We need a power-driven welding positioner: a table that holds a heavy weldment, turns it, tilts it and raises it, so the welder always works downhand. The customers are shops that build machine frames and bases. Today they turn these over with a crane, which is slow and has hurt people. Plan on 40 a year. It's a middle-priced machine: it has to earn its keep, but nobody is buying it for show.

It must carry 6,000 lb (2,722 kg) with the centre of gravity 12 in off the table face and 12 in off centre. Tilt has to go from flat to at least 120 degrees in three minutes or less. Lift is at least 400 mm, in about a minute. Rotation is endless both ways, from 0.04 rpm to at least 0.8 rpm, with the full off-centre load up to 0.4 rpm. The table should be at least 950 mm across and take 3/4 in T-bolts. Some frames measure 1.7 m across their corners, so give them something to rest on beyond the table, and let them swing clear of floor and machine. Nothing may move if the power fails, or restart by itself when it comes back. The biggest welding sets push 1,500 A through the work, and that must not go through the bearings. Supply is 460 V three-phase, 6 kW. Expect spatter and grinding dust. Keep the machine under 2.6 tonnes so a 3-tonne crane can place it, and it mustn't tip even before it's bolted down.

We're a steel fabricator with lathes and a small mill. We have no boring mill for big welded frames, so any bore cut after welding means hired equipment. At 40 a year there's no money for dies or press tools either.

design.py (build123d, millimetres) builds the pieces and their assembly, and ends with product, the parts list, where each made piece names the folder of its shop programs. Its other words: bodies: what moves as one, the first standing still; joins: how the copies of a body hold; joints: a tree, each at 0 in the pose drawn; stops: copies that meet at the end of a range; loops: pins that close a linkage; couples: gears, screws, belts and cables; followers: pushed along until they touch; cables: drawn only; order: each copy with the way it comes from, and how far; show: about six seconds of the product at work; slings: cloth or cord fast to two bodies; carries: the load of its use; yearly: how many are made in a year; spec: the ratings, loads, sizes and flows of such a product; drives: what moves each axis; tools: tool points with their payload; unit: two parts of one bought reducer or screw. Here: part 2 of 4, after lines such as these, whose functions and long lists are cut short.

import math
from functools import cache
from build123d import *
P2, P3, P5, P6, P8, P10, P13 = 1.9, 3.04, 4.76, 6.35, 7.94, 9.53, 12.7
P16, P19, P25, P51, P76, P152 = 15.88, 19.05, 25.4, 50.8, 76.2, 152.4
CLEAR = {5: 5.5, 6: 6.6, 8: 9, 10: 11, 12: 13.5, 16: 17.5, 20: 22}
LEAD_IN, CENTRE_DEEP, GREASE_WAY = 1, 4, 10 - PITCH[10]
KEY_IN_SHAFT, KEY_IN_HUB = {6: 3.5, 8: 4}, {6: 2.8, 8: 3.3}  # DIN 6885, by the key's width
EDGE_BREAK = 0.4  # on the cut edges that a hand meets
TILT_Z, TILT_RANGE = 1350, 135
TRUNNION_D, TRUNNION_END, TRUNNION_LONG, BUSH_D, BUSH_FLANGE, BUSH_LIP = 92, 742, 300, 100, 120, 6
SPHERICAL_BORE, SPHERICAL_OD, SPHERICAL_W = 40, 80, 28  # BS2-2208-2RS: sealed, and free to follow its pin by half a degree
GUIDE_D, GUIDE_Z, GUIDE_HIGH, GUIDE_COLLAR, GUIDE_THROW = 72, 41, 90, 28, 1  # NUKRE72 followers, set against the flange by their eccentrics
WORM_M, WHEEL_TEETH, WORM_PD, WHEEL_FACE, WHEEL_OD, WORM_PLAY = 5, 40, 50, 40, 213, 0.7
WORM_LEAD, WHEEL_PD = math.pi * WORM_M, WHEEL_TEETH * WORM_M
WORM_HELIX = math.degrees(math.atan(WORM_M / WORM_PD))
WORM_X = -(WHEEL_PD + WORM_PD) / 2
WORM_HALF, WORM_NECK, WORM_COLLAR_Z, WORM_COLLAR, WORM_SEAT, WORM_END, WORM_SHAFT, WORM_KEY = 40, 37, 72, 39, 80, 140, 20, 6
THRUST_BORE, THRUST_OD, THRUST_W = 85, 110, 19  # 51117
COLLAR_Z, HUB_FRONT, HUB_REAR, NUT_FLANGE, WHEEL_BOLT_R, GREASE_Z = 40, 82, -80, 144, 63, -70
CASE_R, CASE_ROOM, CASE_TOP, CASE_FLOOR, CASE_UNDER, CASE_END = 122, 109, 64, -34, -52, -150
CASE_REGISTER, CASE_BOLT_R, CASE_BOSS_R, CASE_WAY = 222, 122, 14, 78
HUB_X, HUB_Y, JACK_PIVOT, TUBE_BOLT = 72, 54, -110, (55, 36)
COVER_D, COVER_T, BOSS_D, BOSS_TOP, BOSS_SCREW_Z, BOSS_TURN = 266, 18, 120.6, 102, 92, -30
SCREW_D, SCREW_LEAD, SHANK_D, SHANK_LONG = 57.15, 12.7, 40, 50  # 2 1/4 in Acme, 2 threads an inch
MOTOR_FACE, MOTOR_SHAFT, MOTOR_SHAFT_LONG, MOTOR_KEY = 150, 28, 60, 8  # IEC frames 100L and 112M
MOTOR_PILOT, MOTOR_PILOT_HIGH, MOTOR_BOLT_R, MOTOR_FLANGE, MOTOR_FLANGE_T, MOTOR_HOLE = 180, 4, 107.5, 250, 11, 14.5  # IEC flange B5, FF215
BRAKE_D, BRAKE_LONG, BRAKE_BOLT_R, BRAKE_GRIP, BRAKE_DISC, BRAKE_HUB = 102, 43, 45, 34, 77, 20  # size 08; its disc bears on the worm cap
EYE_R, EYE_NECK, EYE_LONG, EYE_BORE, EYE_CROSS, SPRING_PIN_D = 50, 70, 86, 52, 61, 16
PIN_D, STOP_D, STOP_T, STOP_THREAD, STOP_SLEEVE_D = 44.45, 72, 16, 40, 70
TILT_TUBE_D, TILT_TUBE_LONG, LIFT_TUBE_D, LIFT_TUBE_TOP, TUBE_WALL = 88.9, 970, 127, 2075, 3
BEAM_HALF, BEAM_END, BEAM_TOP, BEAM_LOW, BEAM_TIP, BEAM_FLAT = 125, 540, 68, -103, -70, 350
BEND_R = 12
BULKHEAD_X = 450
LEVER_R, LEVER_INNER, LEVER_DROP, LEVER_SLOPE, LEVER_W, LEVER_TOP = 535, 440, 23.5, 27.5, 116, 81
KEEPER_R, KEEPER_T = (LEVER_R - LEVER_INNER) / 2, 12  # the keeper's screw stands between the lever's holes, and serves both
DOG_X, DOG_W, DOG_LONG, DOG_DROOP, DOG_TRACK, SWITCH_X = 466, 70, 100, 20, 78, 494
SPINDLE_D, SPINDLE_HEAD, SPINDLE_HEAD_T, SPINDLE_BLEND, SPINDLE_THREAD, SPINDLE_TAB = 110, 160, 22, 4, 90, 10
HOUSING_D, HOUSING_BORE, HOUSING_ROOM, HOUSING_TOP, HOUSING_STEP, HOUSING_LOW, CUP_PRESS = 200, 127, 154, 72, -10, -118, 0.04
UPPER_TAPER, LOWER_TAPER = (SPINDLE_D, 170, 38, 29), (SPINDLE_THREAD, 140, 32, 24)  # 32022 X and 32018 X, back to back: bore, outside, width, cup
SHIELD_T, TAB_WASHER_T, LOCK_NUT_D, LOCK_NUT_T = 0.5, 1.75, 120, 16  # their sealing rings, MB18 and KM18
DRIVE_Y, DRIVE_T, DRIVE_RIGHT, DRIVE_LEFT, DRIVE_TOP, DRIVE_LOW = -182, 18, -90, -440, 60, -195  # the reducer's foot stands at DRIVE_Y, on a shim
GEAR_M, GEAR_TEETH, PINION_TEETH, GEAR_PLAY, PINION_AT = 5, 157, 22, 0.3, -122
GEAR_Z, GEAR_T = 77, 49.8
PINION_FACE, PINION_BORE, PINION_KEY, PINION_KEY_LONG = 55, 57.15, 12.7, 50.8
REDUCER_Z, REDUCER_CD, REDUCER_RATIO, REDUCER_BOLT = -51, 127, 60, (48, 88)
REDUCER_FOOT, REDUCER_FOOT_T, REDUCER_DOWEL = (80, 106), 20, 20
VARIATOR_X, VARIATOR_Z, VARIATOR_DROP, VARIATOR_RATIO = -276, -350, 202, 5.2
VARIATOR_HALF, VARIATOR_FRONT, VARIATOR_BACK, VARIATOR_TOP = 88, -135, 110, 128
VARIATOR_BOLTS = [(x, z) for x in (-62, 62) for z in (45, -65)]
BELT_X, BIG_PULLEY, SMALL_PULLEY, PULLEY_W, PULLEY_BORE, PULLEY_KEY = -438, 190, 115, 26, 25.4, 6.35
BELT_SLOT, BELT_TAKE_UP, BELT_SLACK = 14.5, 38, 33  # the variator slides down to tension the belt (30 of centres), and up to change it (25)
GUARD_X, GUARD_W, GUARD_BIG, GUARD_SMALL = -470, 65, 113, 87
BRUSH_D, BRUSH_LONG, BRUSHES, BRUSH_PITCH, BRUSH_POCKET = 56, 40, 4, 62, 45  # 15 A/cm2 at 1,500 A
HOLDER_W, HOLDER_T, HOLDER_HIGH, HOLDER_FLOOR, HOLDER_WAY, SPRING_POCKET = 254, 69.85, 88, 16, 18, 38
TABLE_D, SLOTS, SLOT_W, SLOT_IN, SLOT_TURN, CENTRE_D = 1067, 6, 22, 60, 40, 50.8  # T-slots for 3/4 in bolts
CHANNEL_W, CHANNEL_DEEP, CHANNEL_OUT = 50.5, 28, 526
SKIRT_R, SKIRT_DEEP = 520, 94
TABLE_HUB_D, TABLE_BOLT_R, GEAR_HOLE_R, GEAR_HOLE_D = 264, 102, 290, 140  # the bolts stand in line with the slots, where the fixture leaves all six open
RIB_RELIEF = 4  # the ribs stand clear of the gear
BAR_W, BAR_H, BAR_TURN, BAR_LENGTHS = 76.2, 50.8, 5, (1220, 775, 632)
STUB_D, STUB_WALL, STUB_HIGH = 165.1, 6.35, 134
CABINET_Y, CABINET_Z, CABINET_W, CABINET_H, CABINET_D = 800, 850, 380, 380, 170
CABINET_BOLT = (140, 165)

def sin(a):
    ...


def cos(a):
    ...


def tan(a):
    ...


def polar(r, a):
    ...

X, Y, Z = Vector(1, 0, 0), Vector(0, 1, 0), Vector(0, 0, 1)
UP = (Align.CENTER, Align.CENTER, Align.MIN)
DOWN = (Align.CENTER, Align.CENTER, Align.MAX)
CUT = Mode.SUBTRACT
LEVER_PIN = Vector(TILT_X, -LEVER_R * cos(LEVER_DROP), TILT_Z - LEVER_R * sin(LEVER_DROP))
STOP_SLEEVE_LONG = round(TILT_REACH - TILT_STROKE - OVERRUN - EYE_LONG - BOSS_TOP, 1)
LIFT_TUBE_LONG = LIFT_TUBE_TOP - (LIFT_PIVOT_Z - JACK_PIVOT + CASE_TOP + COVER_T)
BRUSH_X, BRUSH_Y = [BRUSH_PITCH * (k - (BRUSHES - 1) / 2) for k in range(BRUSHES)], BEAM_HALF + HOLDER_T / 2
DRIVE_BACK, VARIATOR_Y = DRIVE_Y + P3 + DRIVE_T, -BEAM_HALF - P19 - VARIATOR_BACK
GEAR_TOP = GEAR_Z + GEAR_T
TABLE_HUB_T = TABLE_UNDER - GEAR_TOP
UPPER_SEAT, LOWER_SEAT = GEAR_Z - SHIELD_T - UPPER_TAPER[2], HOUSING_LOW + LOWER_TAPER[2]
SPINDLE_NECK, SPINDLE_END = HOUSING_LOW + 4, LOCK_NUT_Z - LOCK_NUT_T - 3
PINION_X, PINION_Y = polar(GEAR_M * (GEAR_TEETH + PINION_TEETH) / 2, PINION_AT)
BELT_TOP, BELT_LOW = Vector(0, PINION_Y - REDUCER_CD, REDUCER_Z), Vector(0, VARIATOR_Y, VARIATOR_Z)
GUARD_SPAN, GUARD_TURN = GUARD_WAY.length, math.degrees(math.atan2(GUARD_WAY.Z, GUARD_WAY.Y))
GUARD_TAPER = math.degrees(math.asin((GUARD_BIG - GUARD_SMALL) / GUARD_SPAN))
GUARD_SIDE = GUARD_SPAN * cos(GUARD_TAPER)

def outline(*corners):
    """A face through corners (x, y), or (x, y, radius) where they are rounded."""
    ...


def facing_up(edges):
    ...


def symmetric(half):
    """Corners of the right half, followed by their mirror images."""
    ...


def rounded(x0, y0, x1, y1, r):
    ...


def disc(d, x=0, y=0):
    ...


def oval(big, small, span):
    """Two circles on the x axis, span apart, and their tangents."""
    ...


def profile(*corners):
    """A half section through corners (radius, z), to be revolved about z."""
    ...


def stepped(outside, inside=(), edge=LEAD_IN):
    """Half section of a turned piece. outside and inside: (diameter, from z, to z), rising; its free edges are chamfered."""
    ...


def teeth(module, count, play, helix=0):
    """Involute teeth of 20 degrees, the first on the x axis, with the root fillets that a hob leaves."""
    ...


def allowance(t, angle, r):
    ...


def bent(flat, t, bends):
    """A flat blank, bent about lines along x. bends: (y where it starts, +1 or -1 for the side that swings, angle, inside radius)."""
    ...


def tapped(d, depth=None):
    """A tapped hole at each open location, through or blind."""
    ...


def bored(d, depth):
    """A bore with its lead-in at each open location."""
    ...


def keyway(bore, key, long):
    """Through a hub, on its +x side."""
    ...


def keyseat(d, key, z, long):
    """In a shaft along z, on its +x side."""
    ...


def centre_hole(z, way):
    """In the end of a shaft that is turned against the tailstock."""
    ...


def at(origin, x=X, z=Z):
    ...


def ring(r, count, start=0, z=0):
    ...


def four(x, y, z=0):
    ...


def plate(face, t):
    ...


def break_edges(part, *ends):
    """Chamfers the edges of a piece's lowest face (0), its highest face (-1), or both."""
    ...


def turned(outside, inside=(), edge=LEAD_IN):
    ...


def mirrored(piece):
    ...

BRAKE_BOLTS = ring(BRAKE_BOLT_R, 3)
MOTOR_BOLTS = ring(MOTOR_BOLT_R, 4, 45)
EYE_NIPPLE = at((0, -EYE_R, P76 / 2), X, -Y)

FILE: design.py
@cache
def make_screw_eye():
    """The screw leaves along x."""
    shoulder = math.sqrt(EYE_R ** 2 - EYE_NECK ** 2 / 4)
    with BuildPart() as part:
        with BuildSketch():
            Circle(EYE_R)
            Rectangle(EYE_LONG, EYE_NECK, align=(Align.MIN, Align.CENTER))
        extrude(amount=P76)
        fillet([e for e in part.edges().filter_by(Axis.Z) if abs(e.center().X - shoulder) < 0.1], 15)
        with Locations((0, 0, P76)):
            bored(EYE_BORE, P76)
        with Locations(at((EYE_LONG, 0, P76 / 2), Y, X)):
            bored(SHANK_D, SHANK_LONG + 2)
        with Locations((EYE_CROSS, 0)):
            Hole(SPRING_PIN_D / 2)
        with Locations(EYE_NIPPLE):
            tapped(10, 10)
            Cylinder(GREASE_WAY / 2, EYE_R, align=DOWN, mode=CUT)
    return part.part


BUSH_OUTLET = at((0, -EYE_BORE / 2, P76 / 2), X, -Y)


@cache
def make_eye_bush():
    with BuildPart() as part:
        revolve(stepped([(EYE_BORE + 0.09, 0, P76)], [(PIN_D + 0.1, 0, P76)], 0.5), Axis.Z)  # its bore closes by 0.07 as it is pressed
        with Locations(BUSH_OUTLET * Pos(0, 0, 1)):
            Cylinder(2.5, 8, align=DOWN, mode=CUT)
    return part.part


PIN_CROSS, KEEPER_HOLE = LEVER_W + KEEPER_T / 2, 10.5


@cache
def make_eye_pin():
    with BuildPart() as part:
        revolve(stepped([(56, -8, 0), (PIN_D - 0.05, 0, LEVER_W + 20)]), Axis.Z)
        with Locations(at((0, 0, PIN_CROSS), Y, X)):
            Hole(KEEPER_HOLE / 2)
    return part.part


@cache
def make_stop_washer():
    return turned([(STOP_D, 0, STOP_T)], [(CLEAR[20], 0, STOP_T)], 0.5)


SLEEVE_SCREW = at((0, STOP_SLEEVE_D / 2, STOP_SLEEVE_LONG / 2), X, Y)


@cache
def make_stop_sleeve():
    """Stands on the tilt screw against its eye, and lands on the jack's cover at the end of the tilt."""
    with BuildPart() as part:
        revolve(stepped([(STOP_SLEEVE_D, 0, STOP_SLEEVE_LONG)], [(SCREW_D + 0.2, 0, STOP_SLEEVE_LONG)], 0.5), Axis.Z)
        with Locations(SLEEVE_SCREW):
            Cylinder(3, 10, align=DOWN, mode=CUT)
    return part.part


def round_tube(d, long):
    with BuildPart() as part:
        extrude(disc(d) - disc(d - 2 * TUBE_WALL), long)
    return part.part


@cache
def make_tilt_tube():
    return round_tube(TILT_TUBE_D, TILT_TUBE_LONG)


@cache
def make_tilt_tube_lid():
    return plate(disc(TILT_TUBE_D) - disc(5), P3)


@cache
def make_tube_flange():
    with BuildPart() as part:
        extrude(rounded(-68, -52, 68, 52, 12), P8)
        Hole(CASE_WAY / 2)
        with Locations(four(*TUBE_BOLT)):
            Hole(CLEAR[8] / 2)
    return part.part


@cache
def make_lift_tube():
    with BuildPart() as part:
        extrude(disc(LIFT_TUBE_D) - disc(LIFT_TUBE_D - 2 * TUBE_WALL), LIFT_TUBE_LONG)
        with Locations(at((0, 0, BOSS_SCREW_Z - CASE_TOP - COVER_T), X, Y)):
            Hole(CLEAR[8] / 2)
    return part.part


@cache
def make_lift_tube_lid():
    return plate(disc(LIFT_TUBE_D + 6), P5)


# ---------------------------------------------------------------- cradle

BEAM_LONG, BEAM_INSIDE = BEAM_END - P19, BEAM_HALF - P10
BEAM_TAPER = math.degrees(math.atan((BEAM_TIP - BEAM_LOW) / (BEAM_LONG - BEAM_FLAT)))
TRUNNION_SEAT, HOUSING_SPIGOT = 95, 186
BEAM_NIPPLE = at((38, -BEAM_HALF, 10), X, -Y)
PIPE_HOLE, PIPE_LONG = 16, 50
HOLDER_SCREWS = [(side * BRUSH_PITCH, BEAM_HALF, 8) for side in (-1, 1)]


def beam_flat():
    start = BEAM_INSIDE - BEND_R
    edge = lambda z: start + allowance(P10, 90, BEND_R) + BEAM_TOP - P10 - BEND_R - z
    half = [(BEAM_FLAT, -edge(BEAM_LOW)), (BEAM_LONG, -edge(BEAM_TIP)), (BEAM_LONG, edge(BEAM_TIP)), (BEAM_FLAT, edge(BEAM_LOW))]
    return outline(*symmetric(half)) - disc(HOUSING_SPIGOT + 0.3), [(way * start, way, -90, BEND_R) for way in (1, -1)]


@cache
def make_beam():
    flat, bends = beam_flat()
    with BuildPart() as part:
        add(bent(flat, P10, bends))
        walls = part.faces().filter_by(Plane.XZ).sort_by(Axis.Y)
        chamfer([e for wall in (walls[0], walls[-1]) for e in wall.edges().sort_by(Axis.Z)[:3]], EDGE_BREAK)
        with Locations([at((x, y, z - BEAM_TOP + P10), X, Y) for x, y, z in HOLDER_SCREWS]):
            Cylinder(4, P10, align=DOWN, mode=CUT)
        with Locations(Pos(0, 0, P10 - BEAM_TOP) * BEAM_NIPPLE):
            Cylinder(PIPE_HOLE / 2, P10, align=DOWN, mode=CUT)
    return part.part


def beam_floor_flat():
    lead = (BEND_R + P10) * tan(BEAM_TAPER / 2)
    end = BEAM_FLAT - 2 * lead + allowance(P10, BEAM_TAPER, BEND_R) + (BEAM_LONG - BEAM_FLAT) / cos(BEAM_TAPER)
    face = outline(*symmetric([(BEAM_INSIDE, -end), (BEAM_INSIDE, end)])) - disc(HOUSING_D + 0.3) - disc(12, 0, 250)
    return face, [(way * (BEAM_FLAT - lead), way, BEAM_TAPER, BEND_R) for way in (1, -1)]


@cache
def make_beam_floor():
    flat, bends = beam_floor_flat()
    with BuildPart() as part:
        add(bent(flat, P10, bends))
    return part.part


@cache
def make_bulkhead():
    top, low = BEAM_TOP - P10, BEAM_LOW + (BULKHEAD_X + P19 - BEAM_FLAT) * tan(BEAM_TAPER) + P10 / cos(BEAM_TAPER)
    with BuildPart() as part:
        extrude(outline(*symmetric([(BEAM_INSIDE, low), (BEAM_INSIDE, top - 18), (BEAM_INSIDE - 18, top)])), P19)
        Hole(TRUNNION_SEAT / 2 + 0.1)
    return part.part


@cache
def make_beam_end():
    with BuildPart() as part:
        extrude(outline(*symmetric([(BEAM_HALF, BEAM_TIP), (BEAM_HALF, BEAM_TOP, BEND_R + P10)])), P19)
        Hole(TRUNNION_SEAT / 2 + 0.1)
    return part.part


@cache
def make_trunnion():
    start = TRUNNION_END - TRUNNION_LONG
    return turned([(TRUNNION_SEAT, 0, BEAM_END - start), (TRUNNION_D - 0.35, BEAM_END - start, TRUNNION_LONG)], edge=2)  # both are welded in while they lie in the vees of one jig


def housing_blank(stock=0):
    """stock: what the cups' seats are left under size for welding."""
    upper, lower = UPPER_TAPER[1] - CUP_PRESS - stock, LOWER_TAPER[1] - CUP_PRESS - stock
    mouth = lambda seat, z, way: profile((0, z), (r := (seat + stock) / 2 + LEAD_IN, z), (r - 3, z + 3 * way), (0, z + 3 * way))
    body = stepped([(HOUSING_D, HOUSING_LOW, BEAM_TOP - P10), (HOUSING_SPIGOT, BEAM_TOP - P10, HOUSING_TOP)],
                   [(lower, HOUSING_LOW, LOWER_SEAT), (HOUSING_BORE, LOWER_SEAT, HOUSING_STEP), (HOUSING_ROOM, HOUSING_STEP, UPPER_SEAT), (upper, UPPER_SEAT, HOUSING_TOP)])
    return (body - mouth(lower, HOUSING_LOW, 1) - mouth(upper, HOUSING_TOP, -1)).face() if stock else body


@cache
def make_spindle_housing():
    with BuildPart() as part:
        revolve(housing_blank(), Axis.Z)
        with Locations(BEAM_NIPPLE):
            Cylinder(PIPE_HOLE / 2, BEAM_HALF, align=DOWN, mode=CUT)
    return part.part


@cache
def make_grease_pipe():
    """Leads from the nipple in the beam's wall to the room between the spindle's bearings."""
    with BuildPart() as part:
        Cylinder(P16 / 2, PIPE_LONG, align=DOWN)
        Hole(GREASE_WAY / 2)
        tapped(10, 12)
    return part.part


def lever_point(y, z):
    """From the cradle's y and z to the lever's x (down its back) and y, about the outer hole."""
    y, z = y - LEVER_PIN.Y, z + TILT_Z - LEVER_PIN.Z
    return -y * cos(LEVER_SLOPE) - z * sin(LEVER_SLOPE), z * cos(LEVER_SLOPE) - y * sin(LEVER_SLOPE)


LEVER_HOLES = [(0, 0), lever_point(*polar(LEVER_INNER, 180 + LEVER_DROP))]
LEVER_TAIL = [lever_point(22, z) for z in (BEAM_LOW, -125)]


def lever_flat():
    """Its end follows the beam's wall and corner, up to the flange. There the square edge and the corner's radius make a groove, which is welded full, flush with the beam's top."""
    start, bend, corner = LEVER_TOP - P10 - BEND_R, allowance(P10, 90, BEND_R), BEND_R + P10
    edge = start + bend + LEVER_W / 2 - P10 - BEND_R
    root = -(-BEAM_HALF - LEVER_PIN.Y + start * sin(LEVER_SLOPE)) / cos(LEVER_SLOPE)
    x, y = lever_point(corner - BEAM_HALF, BEAM_TOP - corner)
    landing = lambda a: x + math.sqrt(corner ** 2 - (start + BEND_R * sin(a) - y) ** 2)
    cope = [(landing(90), edge), (landing(90), start + bend), *((landing(a) + 0.3, start + bend * a / 90) for a in (60, 30)), (root, start)]
    corners = [(66, -42, 44), (66, 54, 48), (-11, 54), (-11, edge), *cope, lever_point(-BEAM_HALF, BEAM_LOW), *LEVER_TAIL]
    return outline(*corners), [(start, 1, 90, BEND_R)]


KEEPER_WAY = Vector(*LEVER_HOLES[1]).normalized()


def lever_free_edges(shape):
    """The lever's nose, its lower edge, its tail and its pin holes; its other edges are welded."""
    return [e for e in shape.edges().filter_by(Plane.XY) if e.bounding_box().max.X > 0 or e.center().Y < LEVER_TAIL[0][1] or e.is_closed]


@cache
def lever_half():
    flat, bends = lever_flat()
    with BuildPart() as part:
        add(bent(flat, P10, bends))
        with Locations(LEVER_HOLES):
            Hole(PIN_D / 2)
        chamfer(lever_free_edges(part), EDGE_BREAK)
    return part.part


@cache
def make_outer_lever_half():
    with BuildPart() as part:
        add(lever_half())
        with Locations(KEEPER_WAY * KEEPER_R):
            tapped(10)
    return part.part


@cache
def make_inner_lever_half():
    return mirrored(lever_half())


@cache
def make_lever_doubler():
    with BuildPart() as part:
        extrude(outline((58, -38, 40), (58, 46, 42), (-140, 40, 35), (-140, -56, 35)), P10)
        with Locations(LEVER_HOLES):
            Hole(PIN_D / 2)
    return part.part


@cache
def make_tilt_dog():
    """Works a tilt limit switch."""
    return plate(outline((0, 0), (DOG_W, 0), (DOG_W, DOG_LONG, 4), (0, DOG_LONG, 4)), P10)


REDUCER_BOLTS = [(PINION_X + x, REDUCER_Z + z) for x, z, _ in four(*REDUCER_BOLT)]
REDUCER_DOWELS = [(PINION_X, REDUCER_Z + side * REDUCER_BOLT[1]) for side in (-1, 1)]  # take the tooth force, 51 kN on the upper one at peak
REDUCER_DOWEL_SEAT, DRIVE_RIBS = REDUCER_DOWEL - 0.03, (DRIVE_RIGHT - 10 - P13, -BEAM_FLAT + 10)


def slot(d, x, low, high):
    return rounded(x - d / 2, low - d / 2, x + d / 2, high + d / 2, d / 2)


def drive_outline():
    return outline((DRIVE_LEFT, DRIVE_TOP), (DRIVE_LEFT, DRIVE_LOW), (DRIVE_RIGHT, DRIVE_LOW), (DRIVE_RIGHT, DRIVE_TOP))


@cache
def make_drive_plate():
    """Faced, tapped and bored after welding, from the spindle's bore."""
    with BuildPart() as part:
        extrude(drive_outline(), DRIVE_T)
        break_edges(part, 0, -1)
        with Locations(REDUCER_BOLTS):
            tapped(16)
        with Locations([(x, y, DRIVE_T) for x, y in REDUCER_DOWELS]):
            bored(REDUCER_DOWEL_SEAT, DRIVE_T)
    return part.part


def reducer_foot():
    return rounded(-REDUCER_FOOT[0], -REDUCER_FOOT[1], *REDUCER_FOOT, 16)


@cache
def make_reducer_shim():
    """Cut from the sheet that gives the pinion its backlash: 1 of thickness is 0.85 of centre distance."""
    with BuildPart() as part:
        extrude(Pos(PINION_X, REDUCER_Z) * reducer_foot(), P3)
        with Locations(REDUCER_BOLTS):
            Hole(CLEAR[16] / 2)
        with Locations(REDUCER_DOWELS):
            Hole(REDUCER_DOWEL / 2 + 0.5)
    return part.part


def variator_outline():
    left, right, rib, top, low = VARIATOR_X - VARIATOR_HALF, VARIATOR_X + VARIATOR_HALF, DRIVE_RIBS[1] + P13, -40, -478
    return outline((rib, top), (rib, DRIVE_LOW + 20, 8), (DRIVE_LEFT - 30, DRIVE_LOW + 20), (DRIVE_LEFT - 30, -235, 10), (left, -275, 30), (left, low, 20), (right, low, 20), (right, -300, 100), (-135, -200, 100), (-135, top))


def variator_slots():
    return [slot(BELT_SLOT, VARIATOR_X + x, VARIATOR_Z + z - BELT_TAKE_UP, VARIATOR_Z + z + BELT_SLACK) for x, z in VARIATOR_BOLTS]


@cache
def make_variator_plate():
    """Lies on the beam's wall, against the outer rib, and hangs down behind the drive plate."""
    with BuildPart() as part:
        extrude(variator_outline(), P19)
        break_edges(part, 0, -1)
        extrude(variator_slots(), P19, mode=CUT)
    return part.part


@cache
def make_drive_rib():
    return plate(outline((DRIVE_BACK, 46), (DRIVE_BACK, -165), (-95, BEAM_LOW - 12), (-95, BEAM_LOW), (-BEAM_HALF, BEAM_LOW), (-BEAM_HALF, 46)), P13)


@cache
def make_pinion():
    with BuildPart() as part:
        extrude(teeth(GEAR_M, PINION_TEETH, GEAR_PLAY), PINION_FACE)
        with Locations((0, 0, PINION_FACE)):
            bored(PINION_BORE, PINION_FACE)
        keyway(PINION_BORE, PINION_KEY, 200)
    return part.part


@cache
def make_pinion_washer():
    return plate(disc(72) - disc(CLEAR[12]), P8)


GROOVE_TOP, GROOVE_DEEP, GROOVE_RISE = 16.5, 14, 3.5  # for a B-section V-belt, 38 degrees
PULLEY_HUB, PULLEY_SET = 33, 23
PULLEY_SCREW = at((0, 26, PULLEY_SET), X, Y)


def pulley(pitch_d):
    rim, half = pitch_d / 2 + GROOVE_RISE, GROOVE_TOP / 2
    with BuildPart() as part:
        revolve(stepped([(2 * rim, -PULLEY_W / 2, PULLEY_W / 2), (52, PULLEY_W / 2, PULLEY_HUB)], [(PULLEY_BORE, -PULLEY_W / 2, PULLEY_HUB)]), Axis.Z)
        revolve(profile((rim, -half), (rim, half), (rim - GROOVE_DEEP, half - GROOVE_DEEP * tan(19)), (rim - GROOVE_DEEP, GROOVE_DEEP * tan(19) - half)), Axis.Z, mode=CUT)
        keyway(PULLEY_BORE, PULLEY_KEY, 200)
        with Locations(PULLEY_SCREW):
            Cylinder(4, 20, align=DOWN, mode=CUT)
    return part.part


@cache
def make_big_pulley():
    return pulley(BIG_PULLEY)


@cache
def make_small_pulley():
    return pulley(SMALL_PULLEY)


def guard_back_flat():
    return oval(GUARD_BIG, GUARD_SMALL, GUARD_SPAN)


@cache
def make_guard_back():
    with BuildPart() as part:
        extrude(guard_back_flat(), P2)
        break_edges(part, 0)
    return part.part


def guard_rim_flat():
    bends = [(GUARD_SIDE, 1, 180 - 2 * GUARD_TAPER, GUARD_SMALL - P2), (0, -1, 180 + 2 * GUARD_TAPER, GUARD_BIG - P2)]
    low, high = (y + way * (allowance(P2, angle, r) + GUARD_SIDE / 2 - 0.1) for y, way, angle, r in bends[::-1])
    return outline((0, low), (GUARD_W - P2, low), (GUARD_W - P2, high), (0, high)), bends


GUARD_RIM = Pos(BELT_TOP + X * (GUARD_X + P2)) * Rot(GUARD_TURN + GUARD_TAPER, 0, 0) * Pos(0, 0, -GUARD_BIG)
STRAP_X, STRAP_TIP = GUARD_X + GUARD_W + P6, GUARD_BIG - P2 - 0.75
STRAP_SCREW, STRAP_BEND, STRAP_BOLT_R = 28, 9, 42
GUARD_SCREW = at(BELT_TOP + Vector(STRAP_X - STRAP_SCREW, -GUARD_BIG, 0), X, -Y)
STAY_W, STAY_X, STAY_BOLT, STAY_DROP = 25, VARIATOR_X - VARIATOR_HALF, 36, 48  # its bolt stands so far behind the variator's front, and so far below the stay
STAY_Z = BELT_TOP.Z + (VARIATOR_Y + VARIATOR_FRONT - BELT_TOP.Y) * tan(GUARD_TURN + GUARD_TAPER) - GUARD_BIG / cos(GUARD_TURN + GUARD_TAPER) - STAY_W / 2


@cache
def make_guard_rim():
    flat, bends = guard_rim_flat()
    with BuildPart() as part:
        add(bent(flat, P2, bends))
        chamfer(part.edges().group_by(Axis.X)[-1], EDGE_BREAK)
        with Locations(GUARD_RIM.inverse() * GUARD_SCREW):
            Cylinder(CLEAR[6] / 2, 10, mode=CUT)
    return part.part


def guard_strap_flat():
    start = STRAP_TIP - P6 - STRAP_BEND
    end = start + allowance(P6, 90, STRAP_BEND) + 22
    return outline((-12.5, 28, 4), (12.5, 28, 4), (12.5, end), (-12.5, end)) - disc(CLEAR[8], 0, STRAP_BOLT_R), [(start, 1, 90, STRAP_BEND)]


@cache
def make_guard_strap():
    flat, bends = guard_strap_flat()
    with BuildPart() as part:
        add(bent(flat, P6, bends))
        with Locations(at((0, STRAP_TIP, STRAP_SCREW), X, Y)):
            Cylinder(3, P6, align=DOWN, mode=CUT)
    return part.part


def guard_cover_flat():
    """x and y are the cradle's y and z, from the big pulley's axis."""
    low, less = BELT_LOW - BELT_TOP, GUARD_BIG - STRAP_TIP
    holes = [disc(58), disc(CLEAR[8], -STRAP_BOLT_R), slot(76, low.Y, low.Z - BELT_TAKE_UP + 8, low.Z + BELT_SLACK - 8), rounded(-2 * GUARD_BIG, -14, P6 + STRAP_BEND - STRAP_TIP, 14, 1)]
    return Rot(0, 0, GUARD_TURN) * oval(GUARD_BIG - less, GUARD_SMALL - less, GUARD_SPAN) - holes


@cache
def make_guard_cover():
    """Closes the guard's inner side."""
    with BuildPart() as part:
        extrude(guard_cover_flat(), P2)
        break_edges(part, -1)
    return part.part


def guard_stay_flat():
    """x is up; y runs from the guard to the variator, and round the bend onto its side. There it falls away under the guard's cover, and has a slot for the take-up."""
    start, half, low, jog = -2 * P5, STAY_W / 2, -STAY_DROP - BELT_TAKE_UP - STAY_W / 2, 8
    end, after = GUARD_X + 8 - STAY_X, start + allowance(P5, 90, P5)
    bolt = after + STAY_BOLT - P5
    edge = lambda x: [(x, start - 16), (x - jog, start - 4), (x - jog, after + 2)]
    face = outline((half, end, 3), (-half, end, 3), *edge(-half), (low, bolt - half, 6), (low, bolt + half, 6), (5 - STAY_DROP, bolt + half, 12), *edge(half)[::-1])
    return face - Rot(0, 0, 90) * slot(CLEAR[8], bolt, STAY_DROP, STAY_DROP + BELT_TAKE_UP), [(start, 1, 90, P5)]


@cache
def make_guard_stay():
    flat, bends = guard_stay_flat()
    with BuildPart() as part:
        add(bent(flat, P5, bends))
    return part.part


HOLDER_HOLES = [at((x, HOLDER_T / 2, z - HOUSING_TOP), X, Y) for x, _, z in HOLDER_SCREWS]


@cache
def make_brush_holder():
    with BuildPart() as part:
        Box(HOLDER_W, HOLDER_T, HOLDER_HIGH, align=DOWN)
        with Locations([(x, 0) for x in BRUSH_X]):
            Cylinder(BRUSH_D / 2, BRUSH_POCKET, align=DOWN, mode=CUT)
            Cylinder(SPRING_POCKET / 2, HOLDER_HIGH - HOLDER_FLOOR, align=DOWN, mode=CUT)
            Hole(HOLDER_WAY / 2)
        with Locations(HOLDER_HOLES):
            Hole(CLEAR[8] / 2)
    return part.part


SPRING_LONG = GEAR_Z - BRUSH_LONG - (HOUSING_TOP - HOLDER_HIGH + HOLDER_FLOOR)
SPRING_OD, SPRING_WIRE, SPRING_FREE = 37, 3, 60


@cache
def make_brush_spring():
    return turned([(SPRING_OD, 0, SPRING_LONG)], [(SPRING_OD - 2 * SPRING_WIRE, 0, SPRING_LONG)], 0)

# ---------------------------------------------------------------- table

TABLE_BOLTS, TABLE_BOLT_WAY = ring(TABLE_BOLT_R, SLOTS), 34
TABLE_DOWELS, DOWEL_D, DOWEL_LONG, DOWEL_DEEP = ring(TABLE_BOLT_R, 2, 180 / SLOTS), 16, 40, 26  # carry the torque from gear to hub
DOWEL_SEAT, DOWEL_WAY = DOWEL_D - 0.03, DOWEL_D + 0.03
HEAD_NIP, UPPER_JOURNAL, LOWER_JOURNAL, GEAR_BORE = 0.04, SPINDLE_D + 0.03, SPINDLE_THREAD - 0.02, SPINDLE_D - 0.02
SKIRT_IN = SKIRT_R - P6
NOTCH_HALF = math.degrees(math.asin((CHANNEL_W / 2 + 0.1) / SKIRT_IN))


def spindle_blank():
    """One diameter runs from the blend under its head through the gear and the upper bearing, so that nothing notches it where it is bent most."""
    shank, head, top, seat = UPPER_JOURNAL, SPINDLE_HEAD - 0.2, GEAR_TOP + SPINDLE_HEAD_T, LOWER_JOURNAL
    body = stepped([(seat, SPINDLE_END, SPINDLE_NECK - 5), (SPINDLE_THREAD - 3, SPINDLE_NECK - 5, SPINDLE_NECK), (seat, SPINDLE_NECK, LOWER_SEAT + 6),
                    (SPINDLE_D - 2, LOWER_SEAT + 6, UPPER_SEAT - 4), (shank, UPPER_SEAT - 4, GEAR_TOP), (head, GEAR_TOP, top)])
    return body.fillet_2d(SPINDLE_BLEND, [min(body.vertices(), key=lambda v: (Vector(v) - Vector(shank / 2, 0, GEAR_TOP)).length)])


TAB_SLOT_Z, TAB_SLOT_LONG = SPINDLE_END + 10, 40


@cache
def make_spindle():
    with BuildPart() as part:
        revolve(spindle_blank(), Axis.Z)
        keyseat(SPINDLE_THREAD, SPINDLE_TAB, TAB_SLOT_Z, TAB_SLOT_LONG)
        centre_hole(SPINDLE_END, -1)
    return part.part


@cache
def make_gear():
    """Ground on both sides; the brushes run on its underside."""
    with BuildPart() as part:
        extrude(teeth(GEAR_M, GEAR_TEETH, GEAR_PLAY), GEAR_T)
        Hole(GEAR_BORE / 2)
        chamfer(part.faces().sort_by(Axis.Z)[-1].inner_wires()[0].edges(), SPINDLE_BLEND)
        with Locations(ring(GEAR_HOLE_R, SLOTS)):
            Hole(GEAR_HOLE_D / 2)
        with Locations(TABLE_BOLTS):
            tapped(20)
        with Locations(TABLE_DOWELS):
            Hole(DOWEL_SEAT / 2)
    return part.part


def table_flat():
    with BuildSketch() as sketch:
        Circle(TABLE_D / 2)
        Circle(CENTRE_D / 2, mode=CUT)
        with PolarLocations(SLOT_IN + TABLE_D / 2, SLOTS):
            SlotOverall(TABLE_D, SLOT_W, mode=CUT)
        with Locations(TABLE_BOLTS):
            Circle(TABLE_BOLT_WAY / 2, mode=CUT)
        with PolarLocations(TABLE_D / 2, SLOTS):
            RegularPolygon(SLOT_W / 2 + LEAD_IN, 4, mode=CUT)  # takes the corners off the mouth of each slot
    return sketch.face()


@cache
def make_table_top():
    """Faced after welding, parallel to the hub's seat."""
    with BuildPart() as part:
        extrude(table_flat(), P16)
        break_edges(part, -1)
        chamfer([e for e in part.edges().group_by(Axis.Z)[0].filter_by(GeomType.CIRCLE) if e.radius > SKIRT_R], EDGE_BREAK)  # the lip over the skirt
    return part.part


def table_hub_blank(stock=0):
    """stock: what stands on its seat and in its recess until the table is welded."""
    floor = SPINDLE_HEAD_T - HEAD_NIP - stock
    return stepped([(TABLE_HUB_D, -stock, TABLE_HUB_T)], [(SPINDLE_HEAD - 2 * stock, -stock, floor), (CENTRE_D, floor, TABLE_HUB_T)])


@cache
def make_table_hub():
    """Its six bolts clamp the spindle's head between it and the gear."""
    with BuildPart() as part:
        revolve(table_hub_blank(), Axis.Z)
        with Locations(TABLE_DOWELS):
            Cylinder(DOWEL_WAY / 2, DOWEL_DEEP, align=UP, mode=CUT)
        with Locations([(x, y, TABLE_HUB_T) for x, y, _ in TABLE_BOLTS]):
            CounterBoreHole(CLEAR[20] / 2, 16.5, 6)
    return part.part


def channel_flat():
    start = CHANNEL_W / 2 - 2 * P5
    edge = start + allowance(P5, 90, P5) + CHANNEL_DEEP - 2 * P5
    return outline((TABLE_HUB_D / 2, -edge), (CHANNEL_OUT, -edge), (CHANNEL_OUT, edge), (TABLE_HUB_D / 2, edge)), [(way * start, way, 90, P5) for way in (1, -1)]


@cache
def make_slot_channel():
    flat, bends = channel_flat()
    with BuildPart() as part:
        add(bent(flat, P5, bends))
    return part.part


@cache
def make_table_rib():
    hub, rim = TABLE_HUB_D / 2, SKIRT_IN - 0.05
    return plate(outline((hub, RIB_RELIEF), (360, RIB_RELIEF), (385, 24, 20), (rim, 24), (rim, TABLE_HUB_T), (hub, TABLE_HUB_T)), P13)


def skirt_section():
    return disc(2 * SKIRT_R) - disc(2 * SKIRT_IN)


@cache
def make_skirt():
    with BuildPart() as part:
        extrude(skirt_section(), SKIRT_DEEP)
        break_edges(part, 0)
        for k in range(SLOTS):
            a = 360 * k / SLOTS
            extrude(Pos(0, 0, SKIRT_DEEP - CHANNEL_DEEP) * outline(polar(400, a), polar(400, a - NOTCH_HALF), polar(600, a - NOTCH_HALF), polar(600, a + NOTCH_HALF), polar(400, a + NOTCH_HALF)), CHANNEL_DEEP, mode=CUT)
    return part.part


def bar_section():
    w, h = BAR_W / 2, BAR_H / 2
    return rounded(-w, -h, w, h, P5 + 1) - rounded(P5 - w, P5 - h, w - P5, h - P5, 1)


def fixture_bar(long):
    with BuildPart() as part:
        extrude(bar_section(), long)
        break_edges(part, 0, -1)
    return part.part


@cache
def make_long_bar():
    return fixture_bar(BAR_LENGTHS[0])


@cache
def make_middle_bar():
    return fixture_bar(BAR_LENGTHS[1])


@cache
def make_short_bar():
    return fixture_bar(BAR_LENGTHS[2])


def stub_section():
    return disc(STUB_D) - disc(STUB_D - 2 * STUB_WALL)


@cache
def make_centre_stub():
    with BuildPart() as part:
        extrude(stub_section(), STUB_HIGH)
        break_edges(part, -1)
    return part.part


# ---------------------------------------------------------------- control cabinet: x is up, z points at its door

# Each unit: centre, length, width, height, and the way (0 along x, 90 across) of its length and its two feet
GEAR_UNITS = {"Disconnect": [((-125, -75), 86, 80, 150, 0)], "Contactor": [((-125, -2), 86, 45, 90, 0)], "Transformer": [((-125, 80), 86, 100, 95, 0)], "Phase relay": [((-125, 166), 86, 22.5, 100, 0)],
              "Starter": [((12, y), 126, 90, 115, 0) for y in (-100, 0, 100)], "Terminal strip": [((130, 0), 220, 40, 45, 90)]}
UNIT_SCREWS = [Pos(*xy, P5 + 4) * Rot(0, 0, turn) * Pos(side * (long / 2 + 7), 0) for rows in GEAR_UNITS.values() for xy, long, _, _, turn in rows for side in (-1, 1)]
DOOR_LAP, DOOR_END_LAP, EARTH_AT, DOOR_STUD_AT = 32, 12, (-120, -140), (-90, -140)
GASKET_W, GASKET_T = 12, 3  # squeezed to the thickness of the door
DOOR_Z, HANDLE_AT, HANDLE_HOLE, HANDLE_SCREWS = CABINET_D + P2, GEAR_UNITS["Disconnect"][0][0], 22, [(side * 22, 0) for side in (-1, 1)]
DOOR_SCREWS = [at((x, side * (CABINET_W / 2 + P2), CABINET_D - 20), X, Y * side) for x in (-130, 130) for side in (-1, 1)]
TOP_GLANDS, LOW_GLANDS = [(32 * k - 96, 108 + 32 * (k % 2)) for k in range(7)], [(-75, 120), (0, 108)]


def tray_flat(wide, deep, t, r, long):
    start = wide / 2 - t - r
    edge = start + allowance(t, 90, r) + deep - t - r
    return outline(*symmetric([(long / 2, -edge), (long / 2, edge)])), [(way * start, way, 90, r) for way in (1, -1)]


def cabinet_flat():
    flat, bends = tray_flat(CABINET_W, CABINET_D, P5, P5, CABINET_H)
    return flat - [disc(CLEAR[8], x, y) for x, y, _ in four(*CABINET_BOLT[::-1])], bends


@cache
def make_cabinet():
    flat, bends = cabinet_flat()
    with BuildPart() as part:
        add(bent(flat, P5, bends))
        with Locations(UNIT_SCREWS + DOOR_SCREWS):
            Cylinder(2.5, 10, align=DOWN, mode=CUT)
    return part.part


def cabinet_end_flat():
    return outline(*symmetric([(CABINET_W / 2, 0, 2 * P5), (CABINET_W / 2, CABINET_D)]))


def cabinet_end(glands, outside):
    with BuildPart() as part:
        extrude(cabinet_end_flat(), P5)
        break_edges(part, outside)
        with Locations(glands):
            Hole(10)  # M20 x 1.5
    return part.part


@cache
def make_cabinet_top():
    return cabinet_end(TOP_GLANDS, -1)


@cache
def make_cabinet_floor():
    return cabinet_end(LOW_GLANDS, 0)


DOOR_CORNER = CABINET_H / 2 + P5 + P2 + 0.2, CABINET_W / 2 - 2 * P2 + 0.2  # where the flange at each end of the door stops


def door_flat():
    """The blank of a tray with four flanges: its side bends, and the bends of its ends, which lie across them."""
    flat, sides = tray_flat(CABINET_W + 2 * P2 + 0.4, DOOR_LAP + 2 * P2, P2, P2, CABINET_H + 2 * P5 - 3 * P2)
    across, ends = tray_flat(CABINET_H + 2 * P5 + 2 * P2 + 0.4, DOOR_END_LAP + 2 * P2, P2, P2, 2 * (sides[0][0] - P2))
    (x, y), hole = HANDLE_AT, sides[0][0] + allowance(P2, 90, P2) + 20
    holes = [disc(HANDLE_HOLE, x, -y), *(disc(CLEAR[5], x + dx, -y) for dx, _ in HANDLE_SCREWS), *(disc(CLEAR[5], s.position.X, math.copysign(hole, s.position.Y)) for s in DOOR_SCREWS)]
    return flat + Rot(0, 0, 90) * across - holes, sides, ends


@cache
def make_cabinet_door():
    flat, sides, ends = door_flat()
    middle = outline(*symmetric([(ends[0][0], -CABINET_W), (ends[0][0], CABINET_W)]))
    strip = outline(*symmetric([(CABINET_H, P2 - sides[0][0]), (CABINET_H, sides[0][0] - P2)]))
    with BuildPart() as part:
        add(bent(flat & middle, P2, sides))
        add(Rot(0, 0, 90) * bent(Rot(0, 0, -90) * (flat & strip), P2, ends))
        chamfer([e for rims in part.faces().filter_by(Plane.XY).group_by(Axis.Z)[-2:] for e in rims.edges() if e.length > 2 * P2], EDGE_BREAK)
        across = (sum(DOOR_CORNER) - EDGE_BREAK) / cos(45)
        Box(across, across, 4 * DOOR_LAP, rotation=(0, 0, 45), mode=Mode.INTERSECT)  # dresses its four corners
    return part.part


@cache
def make_cabinet_rail():
    with BuildPart() as part:
        Box(CABINET_H - 10, 30, P13, align=UP)
        with Locations((-CABINET_BOLT[1], 0), (CABINET_BOLT[1], 0)):
            tapped(8)
    return part.part


# ---------------------------------------------------------------- bought parts

def rod(d, z0, z1, place=Location()):
    return place * Solid.make_cylinder(d / 2, z1 - z0, Plane.XY.offset(z0))


def hexagon(flats, z0, z1, place=Location()):
    return place * Solid.extrude(Pos(0, 0, z0) * outline(*(polar(flats / 2 / cos(30), 60 * k) for k in range(6))), Z * (z1 - z0))


def slab(face, z0, z1, place=Location()):
    return place * Solid.extrude(Pos(0, 0, z0) * face, Z * (z1 - z0))


def spun(*corners, place=Location()):
    return place * Solid.revolve(profile(*corners), 360, Axis.Z)


def unit(solids, hollows=()):
    with BuildPart() as part:
        add(solids)
        if hollows:
            add(hollows, mode=CUT)
    return part.part


ALONG_X, ALONG_Y = at((0, 0, 0), Y, X), at((0, 0, 0), X, -Y)


@cache
def make_hex_bolt(d, long):
    flats, high = {8: (13, 5.3), 10: (16, 6.4), 12: (18, 7.5), 16: (24, 10), 20: (30, 12.5)}[d]
    crown = spun((0, 0), (flats, 0), (flats, high - flats / 2 * tan(30)), (flats / 2, high), (0, high))
    return unit([hexagon(flats, 0, high) & crown, rod(d, -long, 0)])


@cache
def make_cap_screw(d, long):
    head, key = {5: (8.5, 4), 6: (10, 5), 8: (13, 6), 20: (30, 17)}[d]
    return unit([rod(head, 0, d), rod(d, -long, 0)], [hexagon(key, d * 0.45, d)])


@cache
def make_set_screw(d, long):
    return unit([spun((0, -long), (d / 2 - 0.6, -long), (d / 2, 0.6 - long), (d / 2, 0), (0, 0))], [hexagon(d / 2, -d / 2, 0)])


@cache
def make_key(size, long, high=None):
    return unit([slab(rounded(-size / 2, -long / 2, size / 2, long / 2, size / 2), -size / 2, (high or size) - size / 2, ALONG_X)])


@cache
def make_nut(d):
    flats, high = {20: (30, 18)}[d]
    crown = spun((0, 0), (flats / 2, 0), (flats / 2 + high / 2 / tan(30), high / 2), (flats / 2, high), (0, high))
    return unit([hexagon(flats, 0, high) & crown], [rod(d, 0, high)])


@cache
def make_stud(d, long):
    return unit([spun((0, -long), (d / 2 - 0.6, -long), (d / 2, 0.6 - long), (d / 2, 0), (0, 0))])


@cache
def make_spring_pin(d, long):
    """As it sits in its hole, on which it presses."""
    return unit([turned([(d + 0.04, 0, long)], [(d - 6, 0, long)], 0.8)], [slab(outline((0, -0.5), (d, -0.5), (d, 0.5), (0, 0.5)), 0, long, Rot(0, 0, 90))])


@cache
def make_keeper():
    """An eye bolt, whose shank passes through the eye pin along -x."""
    return unit([rod(20, 0, KEEPER_T), rod(10, -90, -6, Pos(0, 0, KEEPER_T / 2) * ALONG_X)], [rod(10.1, 0, KEEPER_T)])


@cache
def make_ring(outer, inner, long):
    return turned([(outer, 0, long)], [(inner, 0, long)], 0)


@cache
def make_dowel(d, long):
    return turned([(d, 0, long)], edge=d / 10)


@cache
def make_brush():
    return turned([(BRUSH_D - 0.3, 0, BRUSH_LONG)])


@cache
def make_nipple():
    return unit([rod(10, -8, 0), hexagon(14, 0, 7), spun((0, 7), (3, 7), (2.5, 11), (4.5, 14, 2), (2, 18), (0, 18))])


@cache
def make_gland():
    return unit([rod(20, -9, 0), hexagon(24, 0, 5), rod(20, 5, 9), hexagon(24, 9, 18), spun((0, 18), (12, 18), (9.5, 26), (0, 26))], [rod(14.5, -9, 26)])


@cache
def make_guide_stud():
    return unit([rod(24, -49.5, 0), rod(GUIDE_COLLAR - 0.03, -22, 0, Pos(0, GUIDE_THROW)), rod(38, 0, 1.3), rod(36, 1.3, 29.3), rod(44, 29.3, 30.6)], [hexagon(14, 22, 30.6)])


@cache
def make_guide_nut():
    return unit([hexagon(36, 0, 19)], [rod(24, 0, 19)])


@cache
def make_lock_nut():
    foot = LOCK_NUT_D / 2 - 4
    return unit([make_ring(LOCK_NUT_D, SPINDLE_THREAD, LOCK_NUT_T).solid()], [slab(outline((foot, -5), (foot + 6, -5), (foot + 6, 5), (foot, 5)), 0, LOCK_NUT_T, Rot(0, 0, a)) for a in range(0, 360, 90)])


@cache
def make_tab_washer():
    """Its tongue lies in the spindle's slot, and one of its tabs is bent into a slot of the nut; the others are left off."""
    bore, foot = SPINDLE_THREAD / 2, LOCK_NUT_D / 2 - 4
    strip = lambda r0, r1: outline((r0, -4.9), (r1, -4.9), (r1, 4.9), (r0, 4.9))
    return unit([make_ring(108, SPINDLE_THREAD + 0.1, TAB_WASHER_T).solid(), slab(strip(bore - 3.5, foot + 2), 0, TAB_WASHER_T), slab(strip(foot + 0.25, foot + 2), -6, 0)])


def ball_track(size, play):
    bore, outside, wide = size
    return Pos(0, 0, wide / 2) * Solid.make_torus((bore + outside) / 4, (outside - bore) / 7 + play)


@cache
def make_ball_inner(size):
    """With its balls."""
    bore, outside, wide = size
    return unit([make_ring(bore + (outside - bore) / 3, bore, wide).solid(), ball_track(size, 0)])


@cache
def make_ball_outer(size):
    bore, outside, wide = size
    return unit([make_ring(outside, outside - (outside - bore) / 3, wide).solid()], [ball_track(size, 0.03)])


def roller_track(play):
    return Pos(0, 0, SPHERICAL_W / 2) * Solid.make_sphere(SPHERICAL_OD / 2 - 4 + play)


@cache
def make_spherical_inner():
    """With its rollers."""
    return unit([make_ring(SPHERICAL_OD, SPHERICAL_BORE, SPHERICAL_W).solid() & roller_track(0)])


@cache
def make_spherical_outer():
    return unit([make_ring(SPHERICAL_OD, SPHERICAL_BORE, SPHERICAL_W).solid()], [roller_track(0.03)])


def raceway(bore, outside, wide, cup):
    """Radii of a tapered bearing's cup at its back and at its front."""
    return [outside / 2 - share * (outside - bore) for share in (0.19, 0.06)]


@cache
def make_cup(size):
    (_, outside, _, cup), (back, front) = size, raceway(*size)
    return unit([spun((back, 0), (outside / 2 - 1, 0), (outside / 2, 1), (outside / 2, cup), (front, cup))])


@cache
def make_cone(size):
    """With its rollers."""
    (bore, _, wide, cup), (back, front) = size, raceway(*size)
    return unit([spun((bore / 2, 0), (back - 0.05, 0), (front - 0.05, cup), (front - wide + cup, wide), (bore / 2, wide))])


@cache
def make_shield(size):
    """Clamped with the cone; its rim runs on the cup's face."""
    (bore, outside, wide, cup), (_, front) = size, raceway(*size)
    inside = [(bore / 2 + 0.1, wide), (front - wide + cup + 0.5, wide), (front + 0.5, cup + 0.05), (outside / 2 - 0.5, cup + 0.05)]
    return unit([spun(*inside, *((r + SHIELD_T / 2 * (0 < k < 3), z + SHIELD_T) for k, (r, z) in enumerate(inside[::-1])))])


WHEEL_BOLTS = ring(WHEEL_BOLT_R, 6)


@cache
def make_acme_nut():
    """Its flange is bolted to the worm wheel. A groove round its rear journal, and two holes, lead grease to its thread."""
    face, hub = WHEEL_FACE / 2, THRUST_BORE - 0.06
    body = turned([(hub, HUB_REAR, GREASE_Z - 3), (hub - 3, GREASE_Z - 3, GREASE_Z + 3), (hub, GREASE_Z + 3, face), (NUT_FLANGE, face, COLLAR_Z), (hub, COLLAR_Z, HUB_FRONT)], [(SCREW_D + 0.1, HUB_REAR, HUB_FRONT)], 0.5)
    return unit([body], [rod(5, -hub, hub, Pos(0, 0, GREASE_Z) * ALONG_Y), *(rod(CLEAR[8], face, COLLAR_Z, Pos(p)) for p in WHEEL_BOLTS)])


@cache
def make_worm_wheel():
    """Throated: its tips and its gaps wrap round the worm, which touches each tooth at the middle of its width."""
    face, throat, wrap, half, pitch = WHEEL_FACE / 2, WORM_PD / 2 - WORM_M, 130, 180 / WHEEL_TEETH, WHEEL_PD / 2
    wide = lambda rise: (WORM_LEAD / 2 + WORM_PLAY) / 2 + rise * tan(20 + half) + rise ** 2 / (2 * pitch * sin(20))
    flanks = [[Vector(-pitch - rise, side * wide(rise)) for rise in (-1.2 * WORM_M, 0, 1.35 * WORM_M)] for side in (-1, 1)]
    gap = facing_up([*(Edge.make_three_point_arc(*flank) for flank in flanks), *(Edge.make_line(flanks[0][k], flanks[1][k]) for k in (0, 2))])
    hob = Axis((WORM_X - 9, 0, 0), Y)  # of an oversize hob
    cutter = Solid.revolve(gap.rotate(hob, -wrap / 2), wrap, hob).rotate(Axis.X, WORM_HELIX)
    with BuildPart() as part:
        with BuildSketch(Plane.XZ):
            with Locations((THRUST_BORE / 2, 0)):
                Rectangle((WHEEL_OD - THRUST_BORE) / 2, WHEEL_FACE, align=(Align.MIN, Align.CENTER))
            chamfer(vertices().group_by(Axis.X)[-1], 3)
            with Locations((-WORM_X, 0)):
                Circle(throat, mode=CUT)
        revolve(axis=Axis.Z)
        add([cutter.rotate(Axis.Z, (2 * k + 1) * half) for k in range(WHEEL_TEETH)], mode=CUT)
        with Locations([(x, y, face) for x, y, _ in WHEEL_BOLTS]):
            tapped(8, 20)
    return part.part


BRAKE_OUTLET = at((BRAKE_D / 2 + 14, 0, BRAKE_LONG - 15), Y, X)


@cache
def make_jack_brake():
    """Magnet and armature, under a dust band."""
    body = spun((0, 0), (BRAKE_D / 2, 0), (BRAKE_D / 2, 17), (BRAKE_D / 2 - 1, 17), (BRAKE_D / 2 - 1, 18), (BRAKE_D / 2, 18), (BRAKE_D / 2, BRAKE_LONG, 3), (0, BRAKE_LONG))
    holes = [rod(d, z, BRAKE_LONG, Pos(p)) for p in BRAKE_BOLTS for d, z in ((CLEAR[5], 0), (12.5, BRAKE_GRIP))]
    return unit([body, rod(12, -20, 0, BRAKE_OUTLET)], [rod(BRAKE_DISC + 1, 0, 9), rod(36, 0, 26), *holes])


@cache
def make_brake_rotor():
    """Its keyed hub, and the lined disc that slides on it."""
    way = outline((0, -WORM_KEY / 2), (roof := WORM_SHAFT / 2 + KEY_IN_HUB[WORM_KEY], -WORM_KEY / 2), (roof, WORM_KEY / 2), (0, WORM_KEY / 2))
    return unit([rod(BRAKE_DISC, 0.1, 8.9), rod(34, 1, 1 + BRAKE_HUB)], [rod(WORM_SHAFT, 1, 1 + BRAKE_HUB), slab(way, 1, 1 + BRAKE_HUB), rod(34, 0, 1)])


@cache
def make_lead_screw(long):
    return unit([rod(SCREW_D, 0, long), spun((0, -SHANK_LONG), (SHANK_D / 2 - 1, -SHANK_LONG), (SHANK_D / 2 - 0.02, 1 - SHANK_LONG), (SHANK_D / 2 - 0.02, 0), (0, 0))],
                [rod(SPRING_PIN_D + 0.04, -30, 30, Pos(0, 0, EYE_CROSS - EYE_LONG) * ALONG_X), rod(20, long - STOP_THREAD, long)])


TERMINAL_HIGH, TERMINAL_Z = 46, 182
MOTOR_KEY_Z, MOTOR_KEY_LONG = -MOTOR_SHAFT_LONG / 2, 50


def sector(r0, r1, z0, z1, start, angle):
    return Rot(0, 0, start) * Solid.revolve(profile((r0, z0), (r1, z0), (r1, z1), (r0, z1)), angle, Axis.Z)


def motor_glands(frame):
    """For the cord from the cabinet, and for the brake's lead."""
    box = frame[0] + TERMINAL_HIGH
    return Pos(box - 22, 0, TERMINAL_Z + 58), at((box + 14, 0, TERMINAL_Z - 15), Y, X)


@cache
def make_jack_stator(frame):
    (r, long), rim = frame, frame[0] + 8
    body = spun((0, -MOTOR_PILOT_HIGH), (MOTOR_PILOT / 2, -MOTOR_PILOT_HIGH), (MOTOR_PILOT / 2, 0), (MOTOR_FLANGE / 2, 0), (MOTOR_FLANGE / 2, MOTOR_FLANGE_T), (76, MOTOR_FLANGE_T, 6), (76, 62, 20), (r, 100, 20),
                (r, long - 72), (rim, long - 64, 6), (rim, long - 46, 4), (r, long - 46), (r, long - 43), (r + 2, long - 43), (r, long - 22, 14), (r - 18, long - 4, 14), (0, long))
    plates = [sector(r - 10, r + 3, 150, long - 76, 30, 64), sector(r - 10, r + 6, 176, long - 82, 44, 28)]  # a pad, and the rating plate on it
    rivets = [rod(4, r, r + 7.5, Rot(0, 0, a) * Pos(0, 0, z) * ALONG_X) for a in (47, 69) for z in (182, long - 88)]
    bolts = [rod(10, long - 20, long + 4, Pos(p)) for p in ring(r - 37, 4, 45)]
    terminals, (cord, lead) = slab(rounded(-38, TERMINAL_Z - 38, 38, TERMINAL_Z + 38, 8), r - 12, r + TERMINAL_HIGH, ALONG_X), motor_glands(frame)
    return unit([body, *plates, *rivets, *bolts, hexagon(14, long - 10, long + 7), terminals, rod(24, -28, 0, cord), rod(14, -20, 0, lead)],
                [rod(132, 102, long - 82), rod(30.1, -5, long - 24), *(rod(MOTOR_HOLE, 0, MOTOR_FLANGE_T, Pos(p)) for p in MOTOR_BOLTS)])


@cache
def make_jack_rotor(frame):
    with BuildPart() as part:
        add([rod(MOTOR_SHAFT, -MOTOR_SHAFT_LONG, 0), rod(30, 0, frame[1] - 26), rod(130, 103, frame[1] - 83)])
        keyseat(MOTOR_SHAFT, MOTOR_KEY, MOTOR_KEY_Z, MOTOR_KEY_LONG)
    return part.part


REDUCER_BACK, REDUCER_END = DRIVE_Y - PINION_Y, STRAP_X - PINION_X
REDUCER_SHOULDER = GEAR_Z - 2 - REDUCER_Z
INPUT_AXIS = Pos(0, -REDUCER_CD) * ALONG_X


@cache
def make_reducer_case():
    square = rounded(-53, -53, 53, 53, 12)
    solids = [slab(outline((-140, -110, 40), (140, -110, 40), (140, 60, 60), (70, 135, 40), (-70, 135, 40), (-140, 60, 60)), -50, 50),
              rod(106, -140, 140, INPUT_AXIS), slab(square, -148, -92, INPUT_AXIS), slab(square, 84, 141, INPUT_AXIS),
              slab(rounded(-52, -52, 52, 52, 14), 141, 149, INPUT_AXIS), slab(rounded(-52, -52, 52, 52, 14), REDUCER_END, -148, INPUT_AXIS),
              spun((0, 40), (104, 40), (104, 66, 14), (80, 74), (80, 99), (87, 99), (87, 112, 3), (48, 112), (48, 120), (0, 120)),
              slab(rounded(-56, -56, 56, 56, 14), -90, -40), slab(rounded(-63, -63, 63, 63, 14), -100, -90),
              slab(rounded(-158, -76, 158, 76, 24), -13, -0.4, ALONG_Y), slab(rounded(-158, -76, 158, 76, 24), 0.4, 13, ALONG_Y), slab(rounded(-156, -74, 156, 74, 23), -1, 1, ALONG_Y),
              slab(rounded(-62, -52, 62, 52, 28), -REDUCER_BACK, -100, ALONG_Y), slab(reducer_foot(), -REDUCER_BACK, REDUCER_FOOT_T - REDUCER_BACK, ALONG_Y),
              slab(outline(*symmetric([(136, 40), (76, REDUCER_BACK - 10)])), -6, 6)]
    solids += [hexagon(16, 149, 156, INPUT_AXIS * Pos(p)) for p in four(37, 37)]
    solids += [hexagon(16, -108, -100, Pos(p)) for p in four(48, 48)] + [hexagon(14, 112, 118, Pos(p)) for p in ring(72, 6)]
    solids += [rod(26, -26, 26, ALONG_Y * Pos(p)) for p in four(143, 61)] + [hexagon(17, -34, 34, ALONG_Y * Pos(p)) for p in four(143, 61)]
    solids += [hexagon(20, 135, 156, ALONG_X * Pos(-30, 2)), hexagon(20, 100, 150, ALONG_X * Pos(-62, -44)), hexagon(18, -66, -45, Pos(50, -REDUCER_CD))]  # oil plugs
    solids += [slab(outline((130, -76), (142, -76), (142, -10), (130, -10)), -1.5, 1.5), rod(9, 148, 151, INPUT_AXIS)]  # the casting's parting line, and the pip on its end cap
    hollows = [rod(212, -26, 26), rod(52, -70, 70, INPUT_AXIS), rod(PULLEY_BORE + 0.1, -170, 125, INPUT_AXIS), rod(70.1, -80, 121),
               rod(8, REDUCER_END, REDUCER_END + 18, INPUT_AXIS * Pos(-STRAP_BOLT_R, 0))]
    hollows += [rod(d, -REDUCER_BACK, REDUCER_FOOT_T + 1 - REDUCER_BACK, ALONG_Y * Pos(x - PINION_X, z - REDUCER_Z)) for d, holes in ((CLEAR[16], REDUCER_BOLTS), (REDUCER_DOWEL + 0.03, REDUCER_DOWELS)) for x, z in holes]
    return unit(solids, hollows)


@cache
def make_reducer_wheel():
    top = REDUCER_SHOULDER + PINION_FACE - 1
    with BuildPart() as part:
        add([rod(204, -25.5, 25.5), rod(70, -79, REDUCER_SHOULDER), rod(PINION_BORE + 0.04, REDUCER_SHOULDER, top)])
        add(rod(12, top - 26, top), mode=CUT)
        keyseat(PINION_BORE, PINION_KEY, REDUCER_SHOULDER + 27, PINION_KEY_LONG)
    return part.part


def belt_shaft(solids):
    """A shaft along z whose pulley stands at z = 0."""
    with BuildPart() as part:
        add(solids)
        keyseat(PULLEY_BORE, PULLEY_KEY, 8, 36)
    return part.part


@cache
def make_reducer_worm():
    middle = PINION_X - BELT_X
    return belt_shaft([rod(PULLEY_BORE - 0.02, -PULLEY_W / 2, middle + 124), rod(49, middle - 69.5, middle + 69.5)])


MOTOR_AXIS, STAY_HOLE = Pos(0, 0, -VARIATOR_DROP) * ALONG_X, Pos(-VARIATOR_HALF, VARIATOR_FRONT + STAY_BOLT, STAY_Z - STAY_DROP - VARIATOR_Z) * ALONG_X
VARIATOR_DISC, VARIATOR_SNOUT, JUNCTION_X = 100, STRAP_X - VARIATOR_X, 228
